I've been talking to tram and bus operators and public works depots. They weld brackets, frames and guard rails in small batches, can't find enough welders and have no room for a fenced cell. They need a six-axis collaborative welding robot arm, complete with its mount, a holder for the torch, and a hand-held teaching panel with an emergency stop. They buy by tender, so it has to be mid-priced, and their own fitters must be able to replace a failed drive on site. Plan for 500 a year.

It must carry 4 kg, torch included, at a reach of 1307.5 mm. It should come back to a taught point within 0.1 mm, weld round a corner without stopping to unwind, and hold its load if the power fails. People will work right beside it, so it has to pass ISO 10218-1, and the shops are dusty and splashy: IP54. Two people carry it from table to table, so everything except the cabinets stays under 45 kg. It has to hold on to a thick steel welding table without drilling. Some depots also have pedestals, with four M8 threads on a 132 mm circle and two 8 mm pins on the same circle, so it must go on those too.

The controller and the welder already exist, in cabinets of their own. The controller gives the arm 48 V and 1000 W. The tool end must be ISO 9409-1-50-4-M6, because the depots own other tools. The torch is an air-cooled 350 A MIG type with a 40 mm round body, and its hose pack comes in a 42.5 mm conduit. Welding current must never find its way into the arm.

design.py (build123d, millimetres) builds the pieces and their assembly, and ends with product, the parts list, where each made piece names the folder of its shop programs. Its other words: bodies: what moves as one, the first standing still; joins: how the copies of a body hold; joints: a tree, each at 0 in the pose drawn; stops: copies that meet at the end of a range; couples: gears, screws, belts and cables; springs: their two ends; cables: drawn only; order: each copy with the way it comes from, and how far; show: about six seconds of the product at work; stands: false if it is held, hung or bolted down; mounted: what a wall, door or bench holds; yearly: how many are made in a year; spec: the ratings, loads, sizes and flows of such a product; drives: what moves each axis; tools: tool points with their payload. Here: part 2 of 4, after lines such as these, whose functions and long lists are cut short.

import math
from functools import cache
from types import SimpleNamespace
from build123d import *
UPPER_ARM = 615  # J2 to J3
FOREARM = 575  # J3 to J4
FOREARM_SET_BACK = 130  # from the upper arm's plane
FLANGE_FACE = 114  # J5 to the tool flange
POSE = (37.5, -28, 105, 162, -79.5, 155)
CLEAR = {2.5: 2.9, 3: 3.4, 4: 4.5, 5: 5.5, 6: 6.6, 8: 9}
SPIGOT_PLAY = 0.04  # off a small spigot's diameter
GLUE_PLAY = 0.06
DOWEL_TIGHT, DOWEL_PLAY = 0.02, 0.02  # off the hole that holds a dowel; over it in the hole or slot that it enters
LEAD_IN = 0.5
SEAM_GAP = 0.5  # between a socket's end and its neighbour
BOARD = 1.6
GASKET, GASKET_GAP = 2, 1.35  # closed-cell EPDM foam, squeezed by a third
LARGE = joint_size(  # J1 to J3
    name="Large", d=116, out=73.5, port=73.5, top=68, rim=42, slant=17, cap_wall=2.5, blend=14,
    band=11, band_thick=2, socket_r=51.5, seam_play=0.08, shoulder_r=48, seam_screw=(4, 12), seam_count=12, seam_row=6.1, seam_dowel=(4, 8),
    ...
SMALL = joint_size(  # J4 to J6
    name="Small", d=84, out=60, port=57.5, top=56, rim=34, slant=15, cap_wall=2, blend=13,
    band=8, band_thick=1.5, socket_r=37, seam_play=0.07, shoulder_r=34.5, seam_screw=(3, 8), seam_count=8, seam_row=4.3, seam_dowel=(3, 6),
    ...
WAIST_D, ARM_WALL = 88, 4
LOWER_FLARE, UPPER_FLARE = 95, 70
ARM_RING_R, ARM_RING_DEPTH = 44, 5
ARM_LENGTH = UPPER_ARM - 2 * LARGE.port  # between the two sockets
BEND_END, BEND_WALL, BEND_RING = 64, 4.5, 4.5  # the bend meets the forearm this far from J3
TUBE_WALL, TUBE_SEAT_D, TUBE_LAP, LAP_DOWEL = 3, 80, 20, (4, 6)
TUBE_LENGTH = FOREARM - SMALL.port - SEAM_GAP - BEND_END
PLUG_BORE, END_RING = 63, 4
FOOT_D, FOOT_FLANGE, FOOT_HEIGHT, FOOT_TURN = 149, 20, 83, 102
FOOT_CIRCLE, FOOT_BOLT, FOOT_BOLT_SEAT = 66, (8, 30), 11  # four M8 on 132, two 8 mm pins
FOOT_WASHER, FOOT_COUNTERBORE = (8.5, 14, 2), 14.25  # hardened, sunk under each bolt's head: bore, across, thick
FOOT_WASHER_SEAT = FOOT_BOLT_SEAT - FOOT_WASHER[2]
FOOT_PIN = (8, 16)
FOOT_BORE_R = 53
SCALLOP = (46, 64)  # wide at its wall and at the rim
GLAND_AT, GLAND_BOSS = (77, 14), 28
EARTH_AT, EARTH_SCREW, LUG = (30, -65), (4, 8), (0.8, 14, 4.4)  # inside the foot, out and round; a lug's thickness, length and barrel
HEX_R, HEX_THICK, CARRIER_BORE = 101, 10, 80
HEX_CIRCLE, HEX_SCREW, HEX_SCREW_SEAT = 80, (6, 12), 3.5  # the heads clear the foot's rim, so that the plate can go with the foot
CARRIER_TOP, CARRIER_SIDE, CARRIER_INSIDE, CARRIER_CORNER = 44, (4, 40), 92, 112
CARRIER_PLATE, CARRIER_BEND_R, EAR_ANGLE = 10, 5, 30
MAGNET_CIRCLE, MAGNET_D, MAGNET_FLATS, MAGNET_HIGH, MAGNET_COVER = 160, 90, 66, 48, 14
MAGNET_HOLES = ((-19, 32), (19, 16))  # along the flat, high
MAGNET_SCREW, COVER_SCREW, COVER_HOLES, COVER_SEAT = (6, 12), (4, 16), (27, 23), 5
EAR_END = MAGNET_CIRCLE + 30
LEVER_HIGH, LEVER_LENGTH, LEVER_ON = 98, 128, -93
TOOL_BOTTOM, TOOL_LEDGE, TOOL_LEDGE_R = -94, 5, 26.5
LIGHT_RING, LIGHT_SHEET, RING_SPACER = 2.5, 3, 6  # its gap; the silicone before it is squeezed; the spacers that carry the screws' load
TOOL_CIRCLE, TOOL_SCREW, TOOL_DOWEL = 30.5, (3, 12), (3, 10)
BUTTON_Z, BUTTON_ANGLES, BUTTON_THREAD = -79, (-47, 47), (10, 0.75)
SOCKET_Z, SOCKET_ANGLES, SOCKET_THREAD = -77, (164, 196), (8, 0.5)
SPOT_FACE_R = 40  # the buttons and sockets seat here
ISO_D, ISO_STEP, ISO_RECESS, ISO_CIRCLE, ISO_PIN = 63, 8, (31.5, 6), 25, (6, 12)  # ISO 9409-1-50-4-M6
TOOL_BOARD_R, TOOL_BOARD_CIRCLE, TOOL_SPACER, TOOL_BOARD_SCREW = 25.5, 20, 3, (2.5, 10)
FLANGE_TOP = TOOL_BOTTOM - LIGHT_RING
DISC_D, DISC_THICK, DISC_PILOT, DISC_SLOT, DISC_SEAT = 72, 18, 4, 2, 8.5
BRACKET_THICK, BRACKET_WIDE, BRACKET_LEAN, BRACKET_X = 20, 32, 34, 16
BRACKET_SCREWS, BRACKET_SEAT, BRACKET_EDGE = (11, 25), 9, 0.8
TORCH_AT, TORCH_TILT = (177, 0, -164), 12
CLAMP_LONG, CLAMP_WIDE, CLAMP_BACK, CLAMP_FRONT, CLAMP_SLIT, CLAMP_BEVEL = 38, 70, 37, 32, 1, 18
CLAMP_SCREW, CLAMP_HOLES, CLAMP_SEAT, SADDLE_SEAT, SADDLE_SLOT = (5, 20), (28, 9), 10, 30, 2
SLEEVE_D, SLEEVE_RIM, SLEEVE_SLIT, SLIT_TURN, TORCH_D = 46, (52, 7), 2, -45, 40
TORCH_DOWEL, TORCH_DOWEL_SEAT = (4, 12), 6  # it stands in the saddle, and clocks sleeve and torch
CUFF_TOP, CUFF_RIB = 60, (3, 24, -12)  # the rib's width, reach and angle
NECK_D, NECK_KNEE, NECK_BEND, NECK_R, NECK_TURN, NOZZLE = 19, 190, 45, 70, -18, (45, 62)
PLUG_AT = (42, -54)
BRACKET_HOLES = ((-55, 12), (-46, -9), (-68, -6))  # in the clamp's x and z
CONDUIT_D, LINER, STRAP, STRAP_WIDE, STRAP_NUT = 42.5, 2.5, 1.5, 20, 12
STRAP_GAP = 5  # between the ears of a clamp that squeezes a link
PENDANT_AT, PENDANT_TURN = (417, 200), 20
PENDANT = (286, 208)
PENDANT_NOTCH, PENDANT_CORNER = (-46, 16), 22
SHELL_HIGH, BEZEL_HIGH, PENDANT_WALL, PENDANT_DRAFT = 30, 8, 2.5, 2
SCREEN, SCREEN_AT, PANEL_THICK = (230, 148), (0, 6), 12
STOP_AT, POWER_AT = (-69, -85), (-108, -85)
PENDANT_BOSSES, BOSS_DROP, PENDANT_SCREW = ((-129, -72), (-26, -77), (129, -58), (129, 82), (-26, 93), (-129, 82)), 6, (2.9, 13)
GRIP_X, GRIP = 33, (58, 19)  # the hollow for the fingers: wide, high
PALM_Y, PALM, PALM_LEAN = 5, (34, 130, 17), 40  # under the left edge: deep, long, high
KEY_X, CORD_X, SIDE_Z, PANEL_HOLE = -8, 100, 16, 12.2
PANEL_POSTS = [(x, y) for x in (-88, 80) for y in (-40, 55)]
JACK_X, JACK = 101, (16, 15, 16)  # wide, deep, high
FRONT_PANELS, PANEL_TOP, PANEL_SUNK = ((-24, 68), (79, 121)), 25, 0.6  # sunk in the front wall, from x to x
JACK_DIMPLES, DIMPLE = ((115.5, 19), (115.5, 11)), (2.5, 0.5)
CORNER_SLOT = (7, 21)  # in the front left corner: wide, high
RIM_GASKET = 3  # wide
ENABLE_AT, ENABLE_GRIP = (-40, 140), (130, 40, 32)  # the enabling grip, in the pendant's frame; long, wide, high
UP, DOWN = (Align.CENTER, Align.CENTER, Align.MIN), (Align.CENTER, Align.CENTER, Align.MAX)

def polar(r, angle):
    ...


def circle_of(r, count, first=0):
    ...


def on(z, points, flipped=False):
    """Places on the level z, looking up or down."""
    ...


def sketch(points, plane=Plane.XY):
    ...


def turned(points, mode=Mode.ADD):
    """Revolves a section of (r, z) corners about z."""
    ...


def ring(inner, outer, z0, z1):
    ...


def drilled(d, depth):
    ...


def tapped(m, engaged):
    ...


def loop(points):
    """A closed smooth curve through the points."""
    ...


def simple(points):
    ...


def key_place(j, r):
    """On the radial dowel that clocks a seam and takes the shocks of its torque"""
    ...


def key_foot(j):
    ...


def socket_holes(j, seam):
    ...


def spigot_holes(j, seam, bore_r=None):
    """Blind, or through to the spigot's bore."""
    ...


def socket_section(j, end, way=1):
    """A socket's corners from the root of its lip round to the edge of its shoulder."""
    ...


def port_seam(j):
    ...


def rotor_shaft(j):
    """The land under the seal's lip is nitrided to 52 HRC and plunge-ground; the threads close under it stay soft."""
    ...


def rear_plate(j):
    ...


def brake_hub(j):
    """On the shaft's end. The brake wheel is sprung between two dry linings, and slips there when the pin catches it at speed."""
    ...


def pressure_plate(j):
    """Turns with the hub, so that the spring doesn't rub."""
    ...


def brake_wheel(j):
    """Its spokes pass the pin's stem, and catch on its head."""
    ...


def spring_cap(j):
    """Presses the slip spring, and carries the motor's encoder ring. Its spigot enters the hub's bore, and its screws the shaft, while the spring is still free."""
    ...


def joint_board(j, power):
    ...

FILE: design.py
def make_large_rotor_shaft():
    return rotor_shaft(LARGE)


def make_small_rotor_shaft():
    return rotor_shaft(SMALL)


def make_large_rear_plate():
    return rear_plate(LARGE)


def make_small_rear_plate():
    return rear_plate(SMALL)


def make_large_brake_hub():
    return brake_hub(LARGE)


def make_small_brake_hub():
    return brake_hub(SMALL)


def make_large_brake_wheel():
    return brake_wheel(LARGE)


def make_small_brake_wheel():
    return brake_wheel(SMALL)


def make_large_pressure_plate():
    return pressure_plate(LARGE)


def make_small_pressure_plate():
    return pressure_plate(SMALL)


def make_large_spring_cap():
    return spring_cap(LARGE)


def make_small_spring_cap():
    return spring_cap(SMALL)


def make_large_control_board():
    return joint_board(LARGE, False)


def make_small_control_board():
    return joint_board(SMALL, False)


def make_large_power_board():
    return joint_board(LARGE, True)


def make_small_power_board():
    return joint_board(SMALL, True)


# ================================================================ upper arm: z from the shoulder's socket
ARM_SEAMS = (Location(), Pos(0, 0, ARM_LENGTH) * Rot(180, 0, 0))


def flared(r, waist, low, high):
    """A body of revolution from low to high that narrows from r at both ends to its waist."""
    a, b = SEAM_GAP + LOWER_FLARE, ARM_LENGTH - SEAM_GAP - UPPER_FLARE
    with BuildPart() as part:
        with BuildSketch(Plane.XZ):
            with BuildLine():
                Polyline((r, low), (0, low), (0, high), (r, high))
                Bezier((r, high), (r - 0.3 * (r - waist), high - 0.3 * (high - b)), (waist, b + 0.4 * (high - b)), (waist, b))
                Line((waist, b), (waist, a))
                Bezier((waist, a), (waist, a - 0.45 * (a - low)), (r - 0.45 * (r - waist), low + 0.25 * (a - low)), (r, low))
            make_face()
        revolve(axis=Axis.Z)
    return part.part


def arm_skin():
    return flared(LARGE.r, WAIST_D / 2, SEAM_GAP, ARM_LENGTH - SEAM_GAP)


def arm_room():
    return flared(LARGE.r - ARM_WALL - 2.5, WAIST_D / 2 - ARM_WALL, ARM_RING_DEPTH + 3, ARM_LENGTH - ARM_RING_DEPTH - 3)


def make_upper_arm():
    j, skin, room = LARGE, arm_skin(), arm_room()
    spigot = simple([(0, -j.band), (j.spigot_r, -j.band, LEAD_IN), (j.spigot_r, SEAM_GAP), (0, SEAM_GAP)])
    with BuildPart() as part:
        add(skin)
        add([seam * spigot for seam in ARM_SEAMS])
        add(room, mode=Mode.SUBTRACT)
        with Locations([seam * Pos(0, 0, -j.band) for seam in ARM_SEAMS]):
            Cylinder(ARM_RING_R, j.band + 2 * ARM_RING_DEPTH, align=UP, mode=Mode.SUBTRACT)
        for seam in ARM_SEAMS:
            spigot_holes(j, seam, ARM_RING_R)
    return part.part


# ================================================================ elbow bend and forearm: in J3's frame, x along the forearm
BEND_START = -LARGE.out - LARGE.band
BEND_OUTLET = Pos(BEND_END, 0, -FOREARM_SET_BACK) * Rot(0, 90, 0)


def lap_dowel_place(side, z):
    """A flush dowel goes through each glued lap of the forearm, and sets J4 parallel to J3"""
    return Pos(side * SMALL.r, 0, z) * Rot(0, side * 90, 0)


BEND_DOWEL, END_DOWEL = BEND_OUTLET * lap_dowel_place(-1, TUBE_LAP / 2), lap_dowel_place(1, SEAM_GAP + TUBE_LAP / 2)
TUBE_DOWELS = [lap_dowel_place(-1, z) for z in (TUBE_LAP / 2, TUBE_LENGTH - TUBE_LAP / 2)]


def lap_dowel_holes(*places):
    with Locations(*places):
        drilled(LAP_DOWEL[0] - DOWEL_TIGHT, SMALL.r - PLUG_BORE / 2)


def bend_body(wall=0):
    """Round sections fanned about the crotch, from the elbow's size down to the forearm's."""
    drop = FOREARM_SET_BACK + BEND_START
    near, far = (BEND_END - LARGE.r + wall, drop - SMALL.r + wall), (BEND_END + LARGE.r - wall, drop + SMALL.r - wall)
    sections = []
    for k in range(7):
        c, s = polar(1, 15 * k)
        inner, outer = (Vector(BEND_END - a * c, 0, BEND_START - b * s) for a, b in (near, far))
        middle, radius = (inner + outer) / 2, (inner - outer) / 2
        sections.append(loop([middle + radius * u + Vector(0, radius.length * v, 0) for u, v in circle_of(1, 24)]))
    return Solid.make_loft(sections)


def bend_room(bore_r, top, end):
    """The cored inside, from the level top in the socket to end in the forearm."""
    inside, outlet = bend_body(BEND_WALL), simple(ring(0, PLUG_BORE / 2 + 3, -6, end))
    with BuildPart() as part:
        add(inside)
        split(bisect_by=Plane.XY.offset(BEND_START - BEND_RING), keep=Keep.BOTTOM)
        split(bisect_by=Plane.YZ.offset(BEND_END - BEND_RING), keep=Keep.BOTTOM)
        turned(ring(0, bore_r, BEND_START - BEND_RING - 2, top))
        add(BEND_OUTLET * outlet)
    return part.part


def make_elbow_bend():
    j, outside, room = LARGE, bend_body(), bend_room(LARGE.shoulder_r, -LARGE.out, TUBE_LAP)
    spigot = simple([(0, 0), ((TUBE_SEAT_D - 2 * GLUE_PLAY) / 2, 0), ((TUBE_SEAT_D - 2 * GLUE_PLAY) / 2, TUBE_LAP - 0.5, LEAD_IN), (0, TUBE_LAP - 0.5)])
    with BuildPart() as part:
        add(outside)
        turned(socket_section(j, -j.out)[:4])
        add(BEND_OUTLET * spigot)
        add(room, mode=Mode.SUBTRACT)
        socket_holes(j, Pos(0, 0, -j.out))
        lap_dowel_holes(BEND_DOWEL)
    return part.part


FOREARM_SECTION = [(TUBE_SEAT_D / 2, 0, 0.3), (SMALL.r, 0), (SMALL.r, TUBE_LENGTH), (TUBE_SEAT_D / 2, TUBE_LENGTH, 0.3), (TUBE_SEAT_D / 2, TUBE_LENGTH - TUBE_LAP),
                   (SMALL.r - TUBE_WALL, TUBE_LENGTH - TUBE_LAP), (SMALL.r - TUBE_WALL, TUBE_LAP), (TUBE_SEAT_D / 2, TUBE_LAP)]
# The forearm's end ring, in the frame of J4's seam
END_SECTION = [(PLUG_BORE / 2, -SMALL.band, 0.5), (SMALL.spigot_r, -SMALL.band, LEAD_IN), (SMALL.spigot_r, SEAM_GAP), (TUBE_SEAT_D / 2 - GLUE_PLAY, SEAM_GAP),
               (TUBE_SEAT_D / 2 - GLUE_PLAY, SEAM_GAP + TUBE_LAP, 0.3), (TUBE_SEAT_D / 2 - 3.5, SEAM_GAP + TUBE_LAP), (TUBE_SEAT_D / 2 - 3.5, END_RING), (PLUG_BORE / 2, END_RING)]


def make_forearm_tube():
    with BuildPart() as part:
        turned(FOREARM_SECTION)
        lap_dowel_holes(*TUBE_DOWELS)
    return part.part


def make_forearm_end():
    with BuildPart() as part:
        turned(END_SECTION)
        spigot_holes(SMALL, Location(), PLUG_BORE / 2)
        lap_dowel_holes(END_DOWEL)
    return part.part


# ================================================================ foot: z from its underside, x toward the cable
FOOT_BOLTS, FOOT_PINS = circle_of(FOOT_CIRCLE, 4, 45), circle_of(FOOT_CIRCLE, 2, 90)
FOOT_ROOT = FOOT_HEIGHT - LARGE.band
GLAND_PLACE = Pos(GLAND_AT[0], 0, GLAND_AT[1]) * Rot(0, 90, 0)


def foot_skin(boss_end=GLAND_AT[0]):
    """The flared outside, up to the root of its lip."""
    r, wall = FOOT_D / 2, LARGE.r - 0.15
    with BuildPart() as scallops:
        with BuildSketch(Plane.XY.offset(FOOT_FLANGE)):
            with PolarLocations(0, 4, 45):
                Polygon((40, -SCALLOP[0] / 2 + 5), (r + 2, -SCALLOP[1] / 2), (r + 2, SCALLOP[1] / 2), (40, SCALLOP[0] / 2 - 5), align=None)
        extrude(amount=FOOT_ROOT - FOOT_FLANGE, taper=-2)
        turned([(0, FOOT_FLANGE), (wall + 1.2, FOOT_FLANGE), (wall, FOOT_ROOT), (0, FOOT_ROOT)], Mode.SUBTRACT)
    with BuildPart() as part:
        with BuildSketch(Plane.XZ):
            with BuildLine():
                Polyline((LARGE.r, FOOT_ROOT), (0, FOOT_ROOT), (0, 0), (r, 0), (r - 0.6, FOOT_FLANGE + 1))
                ThreePointArc((r - 0.6, FOOT_FLANGE + 1), (LARGE.r + 4.5, 45), (LARGE.r, FOOT_ROOT))
            make_face()
        revolve(axis=Axis.Z)
        add(scallops.part, mode=Mode.SUBTRACT)
        with BuildSketch(Plane.YZ.offset(boss_end)) as boss:  # the gland's boss
            Trapezoid(GLAND_BOSS + 2, GLAND_BOSS, 87, align=(Align.CENTER, Align.MIN))
            fillet(boss.vertices().group_by(Axis.Y)[-1], 11)
        extrude(amount=LARGE.r - boss_end)
    return part.part


def make_foot():
    j, skin = LARGE, foot_skin()
    with BuildPart() as part:
        add(skin)
        turned(socket_section(j, FOOT_HEIGHT)[:4])
        turned([(0, 0), (FOOT_BORE_R, 0), (j.shoulder_r, FOOT_ROOT - 5), (j.shoulder_r, FOOT_ROOT), (0, FOOT_ROOT)], Mode.SUBTRACT)
        with Locations(on(FOOT_ROOT, FOOT_BOLTS)):
            drilled(CLEAR[8], FOOT_ROOT)
            drilled(FOOT_COUNTERBORE, FOOT_ROOT - FOOT_WASHER_SEAT)
        with Locations(on(0, FOOT_PINS, True)):
            drilled(FOOT_PIN[0] + DOWEL_PLAY, 9)
        with Locations(GLAND_PLACE):
            drilled(16, 10.5)
            drilled(14.5, 28)
        socket_holes(j, Pos(0, 0, FOOT_HEIGHT))
    return part.part


def make_foot_washer():
    bore, across, thick = FOOT_WASHER
    return simple(ring(bore / 2, across / 2, 0, thick))


# ================================================================ magnetic base
BASE_BOLTS, BASE_PINS, HEX_HOLES = circle_of(FOOT_CIRCLE, 4, FOOT_TURN + 45), circle_of(FOOT_CIRCLE, 2, FOOT_TURN + 90), circle_of(HEX_CIRCLE, 4, FOOT_TURN + 45)
HEX_CORNERS, EARTH_HOLE = circle_of(HEX_R, 6, 30), polar(EARTH_AT[0], FOOT_TURN + EARTH_AT[1])
PEDESTAL_PINS = circle_of(FOOT_CIRCLE, 2, FOOT_TURN)  # a quarter turn from the plate's own pins


def make_adapter_plate():
    """Closes the foot from below, and goes with it onto a pedestal."""
    with BuildPart() as part:
        extrude(sketch(HEX_CORNERS), amount=HEX_THICK)
        with Locations(on(HEX_THICK, BASE_BOLTS)):
            drilled(CLEAR[8], HEX_THICK)
        with Locations(on(HEX_THICK, BASE_PINS)):
            drilled(FOOT_PIN[0] - DOWEL_TIGHT, HEX_THICK)
        with Locations(on(HEX_THICK, PEDESTAL_PINS)):
            drilled(FOOT_PIN[0] + DOWEL_PLAY, HEX_THICK)
        with Locations(on(HEX_THICK, HEX_HOLES)):
            drilled(CLEAR[6], HEX_THICK)
            drilled(11, HEX_THICK - HEX_SCREW_SEAT)
        with Locations(on(HEX_THICK, [EARTH_HOLE])):
            drilled(EARTH_SCREW[0], HEX_THICK)
    return part.part


def make_earth_lug():
    thick, long, barrel = LUG
    with BuildPart() as part:
        with BuildSketch():
            Circle(4)
            Rectangle(long / 2, 3, align=(Align.MIN, Align.CENTER))
            Circle(2.15, mode=Mode.SUBTRACT)
        extrude(amount=thick)
        with BuildSketch(Plane.YZ.offset(long)):
            with Locations((0, barrel / 2)):
                Circle(barrel / 2)
        extrude(amount=-0.6 * long)
    return part.part


def make_carrier_plate():
    with BuildPart() as part:
        with BuildSketch():
            RegularPolygon(CARRIER_INSIDE, 3, major_radius=False, rotation=90)
            RegularPolygon(CARRIER_CORNER, 3, major_radius=False, rotation=30, mode=Mode.INTERSECT)
            Circle(CARRIER_BORE / 2, mode=Mode.SUBTRACT)
            with Locations(BASE_BOLTS):
                Circle(FOOT_BOLT[0] / 2, mode=Mode.SUBTRACT)
            with Locations(HEX_HOLES):
                Circle(HEX_SCREW[0] / 2, mode=Mode.SUBTRACT)
        extrude(amount=CARRIER_PLATE)
    return part.part


# Where the side's inner face turns into an ear: along the ear from the base's middle, and along the side
EAR_START = (CARRIER_INSIDE - MAGNET_FLATS / 2 * math.cos(math.radians(EAR_ANGLE))) / math.sin(math.radians(EAR_ANGLE))
SIDE_HALF = polar(EAR_START, EAR_ANGLE)[0] - polar(MAGNET_FLATS / 2, EAR_ANGLE)[1]


def magnet_screw_places(side, lift):
    """On one flat of a magnet, in the magnet's frame (x outward)."""
    return [Pos(x, side * (MAGNET_FLATS / 2 + lift), z) * Rot(-90 * side, 0, 0) for x, z in MAGNET_HOLES]


def ear_holes():
    return [Rot(0, 0, -90 - side * (90 - EAR_ANGLE)) * Pos(MAGNET_CIRCLE, 0) * p for side in (-1, 1) for p in magnet_screw_places(side, CARRIER_SIDE[0])]


def make_carrier_side():
    thick, high = CARRIER_SIDE
    x, y = polar(EAR_END - EAR_START, EAR_ANGLE)
    inner = [(-SIDE_HALF - x, -CARRIER_INSIDE - y), (-SIDE_HALF, -CARRIER_INSIDE), (SIDE_HALF, -CARRIER_INSIDE), (SIDE_HALF + x, -CARRIER_INSIDE - y)]
    (u, v), knee = polar(thick, 90 - EAR_ANGLE), SIDE_HALF - thick * math.tan(math.radians(EAR_ANGLE / 2))
    outer = [(inner[3][0] - u, inner[3][1] - v), (knee, -CARRIER_INSIDE - thick), (-knee, -CARRIER_INSIDE - thick), (inner[0][0] + u, inner[0][1] - v)]
    with BuildPart() as part:
        with BuildSketch(Plane.XY.offset(CARRIER_TOP - high)) as plan:
            Polygon(*(inner + outer)[::-1], align=None)
            fillet(plan.vertices().group_by(Axis.Y)[-1], CARRIER_BEND_R + thick)
            fillet([p for p in plan.vertices() if abs(abs(p.X) - knee) < 0.01], CARRIER_BEND_R)
        extrude(amount=high)
        with Locations(ear_holes()):
            drilled(CLEAR[6], thick)
    return part.part


def magnet_plan():
    with BuildSketch() as plan:
        Circle(MAGNET_D / 2)
        Rectangle(MAGNET_D, MAGNET_FLATS, mode=Mode.INTERSECT)
    return plan.sketch


def cover_holes(z):
    return on(z, [(u * COVER_HOLES[0], v * COVER_HOLES[1]) for u in (-1, 1) for v in (-1, 1)])


def make_magnet_body():
    plan = magnet_plan()
    with BuildPart() as part:
        extrude(plan, amount=MAGNET_HIGH)
        with Locations(magnet_screw_places(1, 0) + magnet_screw_places(-1, 0)):
            drilled(MAGNET_SCREW[0], 11)
        with Locations((0, 0, MAGNET_HIGH)):
            drilled(12.1, 12)
        with Locations(cover_holes(MAGNET_HIGH)):
            drilled(COVER_SCREW[0], 9)
    return part.part


def make_magnet_cover():
    plan, top = magnet_plan(), MAGNET_HIGH + MAGNET_COVER
    with BuildPart() as part:
        extrude(Pos(0, 0, MAGNET_HIGH) * plan, amount=MAGNET_COVER)
        chamfer(part.edges().group_by(Axis.Z)[-1], 1.2)
        with Locations(cover_holes(top)):
            drilled(8, COVER_SEAT)
            drilled(CLEAR[COVER_SCREW[0]], MAGNET_COVER)
        with Locations(on(top, [(-37, 0), (37, 0)])):
            drilled(4, 1)
        Hole(6.05)
    return part.part


def make_magnet_lever():
    top = MAGNET_HIGH + MAGNET_COVER
    handle = simple([(0, 0), (6.5, 0), (6.5, LEVER_LENGTH - 78), (9, LEVER_LENGTH - 72), (10.5, LEVER_LENGTH, 2), (0, LEVER_LENGTH)])
    with BuildPart() as part:
        turned([(0, MAGNET_HIGH - 11.9), (6, MAGNET_HIGH - 11.9), (6, top + 0.1), (9, top + 0.1), (9, LEVER_HIGH - 6), (0, LEVER_HIGH - 6)])
        with BuildSketch(Plane.XZ):
            with Locations((0, LEVER_HIGH)):
                Circle(12)
        extrude(amount=11, both=True)
        with Locations((-8, 0, LEVER_HIGH + 8)):
            Box(20, 9, 16, mode=Mode.SUBTRACT)
        add(Pos(0, 0, LEVER_HIGH) * Rot(0, 90, 0) * handle)
    return part.part


# ================================================================ tool end: in J6's frame, x toward the torch
TOOL_HOLES, TOOL_DOWELS, TOOL_BOARD_HOLES = circle_of(TOOL_CIRCLE, 4), circle_of(TOOL_CIRCLE, 2, 112), circle_of(TOOL_BOARD_CIRCLE, 3, 0)
ISO_HOLES, ISO_PIN_AT = circle_of(ISO_CIRCLE, 4, 45), (-ISO_CIRCLE, 0)
BUTTON_PLACES = [Rot(0, 0, a) * Pos(SPOT_FACE_R, 0, BUTTON_Z) * Rot(0, 90, 0) for a in BUTTON_ANGLES]
SOCKET_PLACES = [Rot(0, 0, a) * Pos(SPOT_FACE_R, 0, SOCKET_Z) * Rot(0, 90, 0) for a in SOCKET_ANGLES]
TOOL_SECTION = [(TOOL_LEDGE_R, TOOL_BOTTOM), (SMALL.r, TOOL_BOTTOM, 0.3), (SMALL.r, -SMALL.out - SMALL.band), *socket_section(SMALL, -SMALL.out),
                (SMALL.shoulder_r, TOOL_BOTTOM + TOOL_LEDGE), (TOOL_LEDGE_R, TOOL_BOTTOM + TOOL_LEDGE)]
ISO_SECTION = [(0, FLANGE_TOP), (0, ISO_RECESS[1] - FLANGE_FACE), (ISO_RECESS[0] / 2, ISO_RECESS[1] - FLANGE_FACE), (ISO_RECESS[0] / 2, -FLANGE_FACE, LEAD_IN), (ISO_D / 2, -FLANGE_FACE, LEAD_IN),
               (ISO_D / 2, ISO_STEP - FLANGE_FACE), (SMALL.r, ISO_STEP - FLANGE_FACE, 3), (SMALL.r, FLANGE_TOP, 0.3)]


def make_tool_body():
    with BuildPart() as part:
        turned(TOOL_SECTION)
        with Locations(on(TOOL_BOTTOM + TOOL_LEDGE, TOOL_HOLES)):
            drilled(CLEAR[TOOL_SCREW[0]], TOOL_LEDGE)
        with Locations(on(TOOL_BOTTOM + TOOL_LEDGE, TOOL_DOWELS)):
            drilled(TOOL_DOWEL[0] + DOWEL_PLAY, TOOL_LEDGE)
        for places, (d, _) in ((BUTTON_PLACES, BUTTON_THREAD), (SOCKET_PLACES, SOCKET_THREAD)):
            with Locations(places):
                drilled(d, SPOT_FACE_R - SMALL.shoulder_r + 1)
                Cylinder(d / 2 + 1.5, 3, align=UP, mode=Mode.SUBTRACT)
        socket_holes(SMALL, Pos(0, 0, -SMALL.out))
    return part.part


LIGHT_RADII = SMALL.r - 0.4, TOOL_CIRCLE + RING_SPACER / 2


def make_light_ring():
    """Translucent silicone: it spreads the LEDs' light, and seals the tool end."""
    with BuildPart() as part:
        with BuildSketch():
            Circle(LIGHT_RADII[0])
            Circle(LIGHT_RADII[1], mode=Mode.SUBTRACT)
        extrude(amount=LIGHT_SHEET)
    return part.part


def make_tool_flange():
    with BuildPart() as part:
        turned(ISO_SECTION)
        with Locations(on(-FLANGE_FACE, ISO_HOLES, True)):
            tapped(6, 8)
        with Locations(on(-FLANGE_FACE, [ISO_PIN_AT], True)):
            drilled(ISO_PIN[0], ISO_PIN[1] / 2 + 0.6)
        with Locations(on(FLANGE_TOP, TOOL_HOLES)):
            tapped(TOOL_SCREW[0], TOOL_SCREW[1] - TOOL_LEDGE - LIGHT_RING)
        with Locations(on(FLANGE_TOP, TOOL_DOWELS)):
            drilled(TOOL_DOWEL[0] - DOWEL_TIGHT, 5)
        with Locations(on(FLANGE_TOP, TOOL_BOARD_HOLES)):
            tapped(TOOL_BOARD_SCREW[0], TOOL_BOARD_SCREW[1] - BOARD - TOOL_SPACER)
    return part.part


def make_tool_board():
    with BuildPart() as part:
        with BuildSketch():
            Circle(TOOL_BOARD_R)
            with Locations(TOOL_BOARD_HOLES):
                Circle(1.35, mode=Mode.SUBTRACT)
        extrude(amount=BOARD)
    return part.part


def make_button():
    r = BUTTON_THREAD[0] / 2
    return simple([(0, -11), (r - 1, -11), (r - 1, -7), (r, -7), (r, 0), (r + 1.2, 0), (r + 1.2, 2, 0.6), (r - 1, 2), (r - 1, 1), (r - 1.4, 1), (r - 1.4, 2.8, 0.3), (0, 2.8)])


def make_tool_socket():
    r = SOCKET_THREAD[0] / 2
    return simple([(0, -10), (r - 1, -10), (r - 1, -7), (r, -7), (r, 0), (r + 1.1, 0), (r + 1.1, 4, 0.4), (r - 0.4, 4), (r - 0.4, 0.5), (r - 1.2, 0.5), (r - 1.2, 3), (0, 3)])


# ================================================================ torch bracket: z from the flange's face
TORCH_PLACE = Pos(*TORCH_AT) * Rot(0, TORCH_TILT, 0)
DISC_SECTION = [(0, -DISC_THICK), (DISC_D / 2, -DISC_THICK, 1), (DISC_D / 2, 0, 1), ((ISO_RECESS[0] - SPIGOT_PLAY) / 2, 0), ((ISO_RECESS[0] - SPIGOT_PLAY) / 2, DISC_PILOT, LEAD_IN), (0, DISC_PILOT)]
BRACKET_TOP = DISC_SLOT - DISC_THICK
BRACKET_END = SADDLE_SLOT - CLAMP_BACK  # in the clamp's x


def make_bracket_disc():
    with BuildPart() as part:
        turned(DISC_SECTION)
        with Locations((0, 0, BRACKET_TOP)):
            Box(DISC_D + 2, BRACKET_THICK + 0.1, DISC_SLOT, align=DOWN, mode=Mode.SUBTRACT)
        with Locations(on(-DISC_THICK, ISO_HOLES, True)):
            drilled(CLEAR[6], DISC_THICK)
            drilled(11, DISC_THICK - DISC_SEAT)
        with Locations(on(DISC_PILOT, [(x, 0) for x in BRACKET_SCREWS])):
            drilled(CLEAR[6], DISC_PILOT + DISC_THICK)
            drilled(11, DISC_PILOT + BRACKET_SEAT)
        with Locations(ISO_PIN_AT):
            drilled(ISO_PIN[0] - DOWEL_TIGHT, ISO_PIN[1] / 2)
    return part.part


def in_clamp(x, z):
    p = (TORCH_PLACE * Pos(x, 0, z)).position
    return p.X, p.Z


def bracket_corners():
    """The cranked arm in (x, z): down its inner edge, across its end, up its outer edge."""
    lean, tilt = math.tan(math.radians(BRACKET_LEAN)), math.tan(math.radians(TORCH_TILT))
    edges = []
    for side in (-1, 1):
        top, (x, z) = BRACKET_X + side * BRACKET_WIDE / 2 / math.cos(math.radians(BRACKET_LEAN)), in_clamp(BRACKET_END, side * CLAMP_LONG / 2)
        knee = (z + tilt * (x - top - lean * BRACKET_TOP)) / (1 - tilt * lean)
        edges.append([(top, BRACKET_TOP), (top + lean * (BRACKET_TOP - knee), knee), (x, z)])
    return edges[0] + edges[1][::-1]


SADDLE_HOLES = [(0, z) for z in (-CLAMP_HOLES[1], CLAMP_HOLES[1])]
CLAMP_SCREW_HOLES = [(y, z) for y in (-CLAMP_HOLES[0], CLAMP_HOLES[0]) for z in (-CLAMP_HOLES[1], CLAMP_HOLES[1])]
TORCH_DOWEL_PLACE = Pos(-SLEEVE_D / 2, 0, 0) * Rot(0, 90, 0)  # on the saddle's bore, looking at the torch
PLUG_PLACE = Pos(PLUG_AT[0], -BRACKET_THICK / 2, PLUG_AT[1]) * Rot(90, 0, 0)


def along_x(x, points):
    return [Pos(x, y, z) * Rot(0, 90, 0) for y, z in points]


def bracket_side():
    with BuildSketch(Plane.XZ) as side:
        Polygon(*bracket_corners(), align=None)
        fillet([v for v in side.vertices() if min(math.dist((v.X, v.Y), bracket_corners()[k]) for k in (1, 4)) < 0.01], 10)
    return side.sketch


def make_bracket_arm():
    """Both sides are milled, so that its ends fit the grooves of disc and saddle."""
    side = bracket_side()
    with BuildPart() as part:
        extrude(side, amount=BRACKET_THICK / 2, both=True)
        chamfer(part.faces().filter_by(Axis.Y).edges(), BRACKET_EDGE)
        with Locations(on(BRACKET_TOP, [(x, 0) for x in BRACKET_SCREWS])):
            tapped(6, 16 + BRACKET_TOP + BRACKET_SEAT)
        with Locations([TORCH_PLACE * p for p in along_x(BRACKET_END, SADDLE_HOLES)]):
            tapped(6, 14 + BRACKET_END + SADDLE_SEAT)
        with Locations(PLUG_PLACE):
            tapped(8, 8)
        with Locations([TORCH_PLACE * Pos(x, -BRACKET_THICK / 2, z) * Rot(90, 0, 0) for x, z in BRACKET_HOLES]):
            drilled(5, 4)
    return part.part


def clamp_corners(reach):
    """One half of the clamp in plan, on the side of reach."""
    side, y = math.copysign(1, reach), CLAMP_WIDE / 2
    return [(side * CLAMP_SLIT / 2, -y), (reach, -y, CLAMP_BEVEL), (reach, y, CLAMP_BEVEL), (side * CLAMP_SLIT / 2, y)]


def clamp_half(reach):
    with BuildPart() as part:
        extrude(sketch(clamp_corners(reach)), amount=CLAMP_LONG / 2, both=True)
        Hole(SLEEVE_D / 2)
    return part.part


def make_clamp_saddle():
    half = clamp_half(-CLAMP_BACK)
    with BuildPart() as part:
        add(half)
        with Locations((BRACKET_END - SADDLE_SLOT, 0, 0)):
            Box(2 * SADDLE_SLOT, BRACKET_THICK + 0.1, CLAMP_LONG, mode=Mode.SUBTRACT)
        with Locations(along_x(0, SADDLE_HOLES)):
            drilled(CLEAR[6], CLAMP_BACK)
            drilled(11, SADDLE_SEAT)
        with Locations(along_x(-CLAMP_SLIT / 2, CLAMP_SCREW_HOLES)):
            tapped(CLAMP_SCREW[0], CLAMP_SCREW[1] - CLAMP_SEAT - CLAMP_SLIT / 2)
        with Locations(TORCH_DOWEL_PLACE * Pos(0, 0, 1)):
            drilled(TORCH_DOWEL[0] - DOWEL_TIGHT, TORCH_DOWEL_SEAT + 1)
    return part.part


def make_clamp_cap():
    half = clamp_half(CLAMP_FRONT)
    with BuildPart() as part:
        add(half)
        with Locations(along_x(CLAMP_FRONT, CLAMP_SCREW_HOLES)):
            drilled(CLEAR[CLAMP_SCREW[0]], CLAMP_FRONT)
            drilled(9.5, CLAMP_FRONT - CLAMP_SEAT)
    return part.part


SLEEVE_TOP = CLAMP_LONG / 2 + SLEEVE_RIM[1]
SLEEVE_SECTION = [(TORCH_D / 2, -CLAMP_LONG / 2), (SLEEVE_D / 2, -CLAMP_LONG / 2, LEAD_IN), (SLEEVE_D / 2, CLAMP_LONG / 2), (SLEEVE_RIM[0] / 2, CLAMP_LONG / 2),
                  (SLEEVE_RIM[0] / 2, SLEEVE_TOP, 1), (TORCH_D / 2, SLEEVE_TOP, LEAD_IN)]


def torch_dowel_hole():
    with Locations(TORCH_DOWEL_PLACE):
        Cylinder((TORCH_DOWEL[0] + DOWEL_PLAY) / 2, TORCH_DOWEL[1] - TORCH_DOWEL_SEAT + 0.5, align=UP, mode=Mode.SUBTRACT)


def make_insulating_sleeve():
    with BuildPart() as part:
        turned(SLEEVE_SECTION)
        with Locations(Rot(0, 0, SLIT_TURN) * Pos(0, SLEEVE_D / 2, 0)):  # the slit
            Box(SLEEVE_SLIT, SLEEVE_D / 2, 2 * SLEEVE_TOP, mode=Mode.SUBTRACT)
        torch_dowel_hole()
    return part.part


# ================================================================ MIG torch, in the clamp's frame; gas and wire run through its bore
NECK_SEAT, TORCH_BORE = -CLAMP_LONG / 2 - 16, 3
KNEE_PLACE = Rot(0, 0, NECK_TURN) * Pos(0, 0, -NECK_KNEE) * Rot(0, NECK_BEND, 0)


def make_torch_body():
    low, (wide, reach, angle) = -CLAMP_LONG / 2 - 1, CUFF_RIB
    with BuildPart() as part:
        turned([(TORCH_BORE, NECK_SEAT), (15, NECK_SEAT, 1), (15, low), (TORCH_D / 2, low, 0.5), (TORCH_D / 2, SLEEVE_TOP), (21.5, SLEEVE_TOP), (22.5, CUFF_TOP), (TORCH_BORE, CUFF_TOP)])
        with Locations(Rot(0, 0, angle) * Pos(reach - 2, 0, CUFF_TOP)):
            Box(4, wide, CUFF_TOP - SLEEVE_TOP - 2, align=DOWN)
        torch_dowel_hole()
    return part.part


def make_neck_nut():
    top = -CLAMP_LONG / 2 - 1
    with BuildPart() as part:
        turned([(15, top), (15, NECK_SEAT), (NECK_D / 2, NECK_SEAT), (NECK_D / 2, -57), (13, -57, 1), (13, -50), (23, -50, 3), (24, top, 1)])
        with Locations(on(-38, circle_of(25, 10))):
            drilled(6, 13)
    return part.part


def make_torch_neck():
    with BuildPart() as part:
        with BuildLine() as path:
            FilletPolyline((0, 0, NECK_SEAT), KNEE_PLACE.position, (KNEE_PLACE * Pos(0, 0, -NOZZLE[0])).position, radius=NECK_R)
        with BuildSketch(Plane.XY.offset(NECK_SEAT)):
            Circle(NECK_D / 2)
            Circle(TORCH_BORE, mode=Mode.SUBTRACT)
        sweep(path=path.wire())
    return part.part


def make_neck_sleeve():
    return simple(ring(NECK_D / 2, NECK_D / 2 + 0.8, -73, -57))


def make_nozzle():
    top, tip = -NOZZLE[0], -sum(NOZZLE)
    return simple([(4.5, top), (10.3, top), (10.3, top - 8), (9.6, top - 9), (9.6, top - 12), (10.3, top - 13), (10.3, tip + 24), (7.5, tip), (6.3, tip), (8.5, tip + 24), (8.5, top - 14), (4.5, top - 14)])


def make_contact_tip():
    top, tip = -NOZZLE[0], 2 - sum(NOZZLE)
    with BuildPart() as part:
        turned([(TORCH_BORE, top), (4.5, top), (4.5, tip + 26), (3, tip + 24), (3, tip, 1.2), (0.6, tip), (0.6, top - 24), (TORCH_BORE, top - 24)])
        with Locations(Pos(0, 0, top - 19) * Rot(90, 0, 0)):
            Cylinder(1, 10, mode=Mode.SUBTRACT)
    return part.part


def make_bracket_socket():
    with BuildPart() as part:
        turned([(0, -8), (4, -8), (4, 0), (6, 0), (6, 12), (7.2, 12), (7.2, 22, 0.6), (0, 22)])
        with BuildSketch():
            RegularPolygon(7, 6, major_radius=False)
        extrude(amount=4)
    return part.part


def make_angled_plug():
    tail = simple([(0, -8), (6.8, -8, 1.5), (6.8, 12), (5.4, 16), (5.4, 19), (4.6, 20), (5.2, 21), (5.2, 23), (4.4, 24), (5, 25), (5, 30), (0, 30)])
    with BuildPart() as part:
        turned(ring(0, 6.3, 22, 35))
        add(Pos(0, 0, 35) * Rot(90, 0, 0) * tail)
    return part.part


# ================================================================ rubber-lined pipe clamps: z along the pipe, x toward the stud
def strap_gap(d):
    """From the clamp's middle to an ear; the conduit's clamps are drawn shut."""
    return 0 if d == CONDUIT_D else STRAP_GAP / 2


def strap_ear(d):
    return d / 2 + LINER + STRAP + 8


def ear_places(d):
    return along_x(strap_gap(d) + STRAP, [(-strap_ear(d), 0), (strap_ear(d), 0)])

def strap(d, with_nut):
    r, gap = d / 2 + LINER, strap_gap(d)
    with BuildPart() as part:
        with BuildSketch():
            Circle(r + STRAP)
            with Locations((gap + STRAP / 2, 0)):
                Rectangle(STRAP, 2 * strap_ear(d) + 16)
            Circle(r, mode=Mode.SUBTRACT)
            split(bisect_by=Plane.YZ.offset(gap))
        extrude(amount=STRAP_WIDE / 2 - 3, both=True)
        if with_nut:
            with BuildSketch(Plane.YZ.offset(r + 0.7)):
                RegularPolygon(6, 6, major_radius=False)
            extrude(amount=STRAP_NUT + STRAP - 0.7)
            with Locations(along_x(r + STRAP + STRAP_NUT, [(0, 0)])):
                drilled(8, STRAP_NUT - 0.5)
        with Locations(ear_places(d)):
            drilled(5 if with_nut else CLEAR[5], STRAP)
    return part.part


def liner(d):
    """Its lips wrap round the strap's edges."""
    r, z, edge, out = d / 2, STRAP_WIDE / 2, STRAP_WIDE / 2 - 3, d / 2 + LINER + STRAP
    half = [(r - 0.2, z), (out + 1, z, 0.8), (out + 1, edge - 0.9), (out, edge - 0.9), (out, edge), (r + LINER, edge)]
    with BuildPart() as part:
        turned(half + [(u, -v, *c) for u, v, *c in half[::-1]])
        split(bisect_by=Plane.YZ.offset(strap_gap(d) + STRAP + 0.5))
    return part.part


# ================================================================ teach pendant: z from the table
def pendant_plan(inset=0):
    (x, y), (notch, deep) = (PENDANT[0] / 2 - inset, PENDANT[1] / 2 - inset), PENDANT_NOTCH
    step = notch - inset * math.tan(math.radians(22.5))
    with BuildSketch() as plan:
        Polygon((-x, -y), (step, -y), (step + deep, deep - y), (x, deep - y), (x, y), (-x, y), align=None)
        fillet([v for v in plan.vertices() if abs(abs(v.X) - x) < 0.01], PENDANT_CORNER - inset)
        fillet([v for v in plan.vertices() if abs(v.X - step) < 0.01 and v.Y < 0], 14 - inset)
        fillet([v for v in plan.vertices() if abs(v.X - step - deep) < 0.01 and v.Y < 0], 10 + inset)
    return plan.sketch


def pendant_dish(high, wall=0):
    """Half of the case, or the room in it, from the parting at the shell's rim."""
    plan, far = Pos(0, 0, SHELL_HIGH) * pendant_plan(wall), -1 if high > 0 else 0
    with BuildPart() as part:
        extrude(plan, amount=high - math.copysign(wall, high), taper=PENDANT_DRAFT)
        fillet(part.edges().group_by(Axis.Z)[far], (5.5 if high > 0 else 8) - wall)
    return part.part


PENDANT_TOP, PENDANT_FRONT, BOSS_LEVEL = SHELL_HIGH + BEZEL_HIGH, PENDANT_NOTCH[1] - PENDANT[1] / 2, SHELL_HIGH - BOSS_DROP
SIDE_LEAN = (SHELL_HIGH - SIDE_Z) * math.tan(math.radians(PENDANT_DRAFT))
CORD_PLACE = Pos(CORD_X, PENDANT[1] / 2 - SIDE_LEAN, SIDE_Z) * Rot(-90 - PENDANT_DRAFT, 0, 0)
PANEL_BACK = PENDANT_TOP - PENDANT_WALL - PANEL_THICK
JACK_PLACE = Pos(JACK_X, PENDANT_FRONT, SHELL_HIGH)
BEZEL_RIM = SHELL_HIGH + GASKET_GAP


def on_panel(x, z):
    """On a sunk panel of the front wall, looking out of it."""
    return Pos(x, PENDANT_FRONT + (SHELL_HIGH - z) * math.tan(math.radians(PENDANT_DRAFT)), z) * Rot(90 + PENDANT_DRAFT, 0, 0) * Pos(0, 0, -PANEL_SUNK)


KEY_PLACE, DIMPLE_PLACES = on_panel(KEY_X, SIDE_Z), [on_panel(*p) for p in JACK_DIMPLES]


def shell_hollows(wall=0):
    """The grip across the underside, and the scoop under the left edge."""
    grown = wall / math.cos(math.radians(PALM_LEAN))
    with BuildPart() as part:
        with BuildSketch(Plane.XZ) as grip:
            Polygon((GRIP_X - GRIP[0], -GRIP[1]), (GRIP_X + GRIP[0], -GRIP[1]), (GRIP_X, GRIP[1]), align=None)
            fillet(grip.vertices().sort_by(Axis.Y)[-1], 6)
            if wall:
                offset(amount=wall)
        extrude(amount=PENDANT[1], both=True)
        with BuildSketch():
            with Locations((-PENDANT[0] / 2, PALM_Y)):
                RectangleRounded(2 * (PALM[0] + grown), PALM[1] + 2 * grown, 22 + grown)
        extrude(amount=PALM[2] + wall, taper=PALM_LEAN)
    return part.part


def shell_panels(wall=0):
    """What is sunk in the wall, open toward the underside: round the mode switch, round the jack's seat, and the slot in the corner."""
    floor, corner = pendant_dish(-SHELL_HIGH, PANEL_SUNK + wall), Pos(PENDANT_CORNER - PENDANT[0] / 2, PENDANT_CORNER - PENDANT[1] / 2) * Rot(0, 0, -45)
    with BuildPart() as part:
        with BuildSketch(Plane.XY.offset(PANEL_TOP)):
            for left, right in FRONT_PANELS:
                with Locations(((left + right) / 2, PENDANT_FRONT)):
                    Rectangle(right - left, 10)
        extrude(amount=-PANEL_TOP, taper=-PENDANT_DRAFT)
        with BuildSketch(Plane(JACK_PLACE).offset(-JACK[2] - 2)):
            Rectangle(JACK[0] + 4, 20)
        extrude(amount=JACK[2], taper=-PENDANT_DRAFT, mode=Mode.SUBTRACT)
        with BuildSketch(Plane.XY.offset(CORNER_SLOT[1])):
            with Locations(corner * Pos(0, -PENDANT_CORNER)):
                Rectangle(CORNER_SLOT[0], 10)
        extrude(amount=-CORNER_SLOT[1], taper=-PENDANT_DRAFT)
        add(floor, mode=Mode.SUBTRACT)
    return part.part


def shell_skin():
    dish, hollows, panels = pendant_dish(-SHELL_HIGH), shell_hollows(), shell_panels()
    with BuildPart() as part:
        add(dish)
        add(hollows, mode=Mode.SUBTRACT)
        add(panels, mode=Mode.SUBTRACT)
        with Locations(PENDANT_BOSSES):  # screw wells
            Cone(4, 3.3, BOSS_LEVEL - PENDANT_WALL, align=UP, mode=Mode.SUBTRACT)
    return part.part


def shell_room():
    dish, hollows, panels = pendant_dish(-SHELL_HIGH, PENDANT_WALL), shell_hollows(PENDANT_WALL), shell_panels(PENDANT_WALL)
    post = simple([(2.6, PENDANT_WALL), (4.2, PENDANT_WALL), (3.9, PANEL_BACK), (2.8, PANEL_BACK)])
    with BuildPart() as part:
        add(dish)
        add(hollows, mode=Mode.SUBTRACT)
        add(panels, mode=Mode.SUBTRACT)
        add([Pos(*p) * post for p in PANEL_POSTS], mode=Mode.SUBTRACT)  # they carry the touch panel
        with Locations(PENDANT_BOSSES):
            Cone(5.9, 5.2, BOSS_LEVEL, align=UP, mode=Mode.SUBTRACT)
        with Locations(on(BOSS_LEVEL, PENDANT_BOSSES)):
            Cylinder(1.7, PENDANT_WALL, align=DOWN)
        with BuildSketch(Plane(JACK_PLACE).offset(-JACK[2])):  # the network jack drops into this notch
            Rectangle(JACK[0] + 0.2, 4 * PENDANT_WALL)
        extrude(amount=JACK[2], taper=-1)
    return part.part


def make_pendant_shell():
    skin, room = shell_skin(), shell_room()
    with BuildPart() as part:
        add(skin)
        add(room, mode=Mode.SUBTRACT)
        with Locations(KEY_PLACE, CORD_PLACE):
            drilled(PANEL_HOLE, PENDANT_WALL + 0.5)
        with Locations(DIMPLE_PLACES):
            drilled(*DIMPLE)
    return part.part


def rim_gasket_edges():
    return pendant_plan(0.2), pendant_plan(0.2 + RIM_GASKET)


def make_pendant_gasket():
    """Squeezed between shell and bezel; it runs across the jack's top too."""
    outer, inner = rim_gasket_edges()
    with BuildPart() as part:
        extrude(outer, amount=GASKET)
        extrude(inner, amount=GASKET, mode=Mode.SUBTRACT)
    return part.part


def bezel_room():
    return pendant_dish(BEZEL_HIGH, PENDANT_WALL)


def bezel_bosses():
    under = PENDANT_TOP - PENDANT_WALL
    boss = simple([(1.2, BOSS_LEVEL), (2.8, BOSS_LEVEL), (3, under), (1.1, under)])
    return [Pos(*p) * boss for p in PENDANT_BOSSES]


def bezel_skin():
    dish = pendant_dish(BEZEL_HIGH)
    with BuildPart() as part:
        add(dish)
        with BuildSketch(Plane.XY.offset(PENDANT_TOP - PENDANT_WALL)):
            with Locations(SCREEN_AT):
                RectangleRounded(*SCREEN, 3)
            with Locations(STOP_AT):
                Circle(8.1)
            with Locations(POWER_AT):
                Circle(PANEL_HOLE / 2)
        extrude(amount=PENDANT_WALL, taper=-3, mode=Mode.SUBTRACT)
    return part.part


def make_pendant_bezel():
    skin, room, bosses = bezel_skin(), bezel_room(), bezel_bosses()
    with BuildPart() as part:
        add(skin)
        add(room, mode=Mode.SUBTRACT)
        split(bisect_by=Plane.XY.offset(BEZEL_RIM), keep=Keep.TOP)
        add(bosses)
    return part.part


def make_touch_panel():
    with BuildPart() as part:
        with Locations((*SCREEN_AT, PENDANT_TOP - PENDANT_WALL)):
            Box(SCREEN[0] + 6, SCREEN[1] + 6, PANEL_THICK, align=DOWN)
    return part.part


def make_stop_button():
    return simple([(0, -26), (7.4, -26), (7.4, -10), (8, -10), (8, 0), (12, 0), (12, 4), (9, 5), (9, 7), (13, 8), (13, 20, 2.5), (0, 21)])


def make_power_button():
    return simple([(0, -18), (5.4, -18), (5.4, -10), (6, -10), (6, 0), (7.5, 0), (7.5, 1.5, 0.8), (0, 1.5)])


def make_network_jack():
    wide, deep, high = JACK
    inside = PENDANT_WALL + (high + 2) * math.tan(math.radians(PENDANT_DRAFT))
    with BuildPart() as part:
        with Locations((0, (deep - 1) / 2, 0)):
            Box(wide + 4, deep + 1, high + 2, align=DOWN)
        with Locations((0, inside / 2, 0)):  # the groove that takes the shell's wall
            Box(wide + 4, inside, high + 2, align=DOWN, mode=Mode.SUBTRACT)
            Box(wide, inside, high, align=DOWN)
        with BuildSketch(Plane.XZ.offset(1)):  # IEC 60603-7
            with Locations((0, -high / 2)):
                Rectangle(11.9, 6.9)
            with Locations((0, -high / 2 - 4.5)):
                Rectangle(6.2, 3)
        extrude(amount=1 - deep, mode=Mode.SUBTRACT)
    return part.part


def make_mode_switch():
    with BuildPart() as part:
        turned([(0, -20), (5.4, -20), (5.4, -10), (6, -10), (6, 0), (8, 0), (8, 8, 1.5), (0, 8)])
        with Locations((0, 0, 8)):
            Box(12, 4, 6, align=UP)
    return part.part


def make_enabling_grip():
    """Released or pressed right through, it stops the arm."""
    long, wide, high = ENABLE_GRIP
    with BuildPart() as part:
        with BuildSketch():
            RectangleRounded(long, wide, 12)
        extrude(amount=high)
        fillet(part.edges().group_by(Axis.Z)[-1], 6)
        with BuildSketch(Plane.XY.offset(high - 1)):  # the three-position key
            with Locations((-20, 0)):
                SlotOverall(50, 18)
        extrude(amount=6)
    return part.part


# ================================================================ where everything stands
FOOT_AT = Pos(0, 0, CARRIER_TOP + HEX_THICK) * Rot(0, 0, FOOT_TURN)


def next_wrist(output):
    return output * Pos(0, 0, -SMALL.out - SMALL.port) * Rot(0, -90, 0)


# H: the frame of a joint's housing; O: that of its output
O1 = FOOT_AT * Pos(0, 0, FOOT_HEIGHT + LARGE.out)
H1 = O1 * Rot(0, 0, POSE[0] - FOOT_TURN)
O2 = H1 * port_seam(LARGE) * Pos(0, 0, LARGE.out)
H2 = O2 * Rot(0, 0, 180 + POSE[1])
H3 = H2 * Pos(UPPER_ARM, 0, 0) * Rot(0, 0, 180)
O3 = H3 * Rot(0, 0, 180 + POSE[2])
H4 = O3 * Pos(FOREARM, 0, -FOREARM_SET_BACK) * Rot(0, 180, 0)
O4 = H4 * Rot(0, 0, POSE[3])
H5 = next_wrist(O4)
O5 = H5 * Rot(0, 0, POSE[4])
H6 = next_wrist(O5)
O6 = H6 * Rot(0, 0, POSE[5])
FLANGE = O6 * Pos(0, 0, -FLANGE_FACE)
TORCH = FLANGE * TORCH_PLACE
PENDANT_PLACE = Pos(*PENDANT_AT) * Rot(0, 0, PENDANT_TURN)
MODULES = [SimpleNamespace(name=f"J{k + 1}", size=size, at=at, output=output, holder=holder, driven=driven) for k, (size, at, output, holder, driven) in enumerate([
    (LARGE, H1, O1, "shoulder", "base"), (LARGE, H2, O2, "upper arm", "shoulder"), (LARGE, H3, O3, "upper arm", "forearm"),
    (SMALL, H4, O4, "forearm", "wrist 1"), (SMALL, H5, O5, "wrist 1", "wrist 2"), (SMALL, H6, O6, "wrist 2", "tool")])]
LINKS = ["base", "shoulder", "upper arm", "forearm", "wrist 1", "wrist 2", "tool"]

PLACES, BODIES, JOINS, JOINTS, COUPLES, DRIVES, SPRINGS, STOPS, CABLES = {}, {link: [] for link in LINKS}, [], [], [], [], [], [], []


def fit(piece, body, frame, places=(Location(),)):
    """Sets copies of a piece on a body, and gives their names."""
    names = []
    for place in places:
        PLACES.setdefault(piece, []).append(frame * place)
        names.append(f"{piece}-{len(PLACES[piece])}")
    BODIES.setdefault(body, []).extend(names)
    return names


def join(first, second, how):
    JOINS.extend([a, b, how] for a in first for b in second)


def spot(frame, *point):
    return [round(v, 4) for v in (frame * Pos(*point)).position]


def way(frame, *direction):
    return [round(v, 6) for v in (frame * Pos(*direction)).position - frame.position]


def place_of(copy):
    piece, number = copy.rsplit("-", 1)
    return PLACES[piece][int(number) - 1]


def put(copies, frame, travel, direction=(0, 0, 1)):
    return {"put": copies, "from": way(frame, *direction), "travel": travel}


def screw_in(copies, travel):
    return put(copies, place_of(copies[0]), travel)


def one_by_one(copies, travel):
    return [screw_in([copy], travel) for copy in copies]


def group(name, steps, frame, travel, direction=(0, 0, 1)):
    return [{"group": name, "steps": steps}, put(["@" + name], frame, travel, direction)]


def hinge(name, parent, child, frame, **more):
    JOINTS.append({"name": name, "type": "hinge", "on": parent, "moves": child, "at": spot(frame, 0, 0, 0), "axis": way(frame, 0, 0, 1), **more})


def seam_dowel(j, body, frame, spigot):
    pin = fit(f"{j.name} seam dowel", body, frame, [key_place(j, key_foot(j))])
    join(pin, spigot, "press")
    return screw_in(pin, 10)
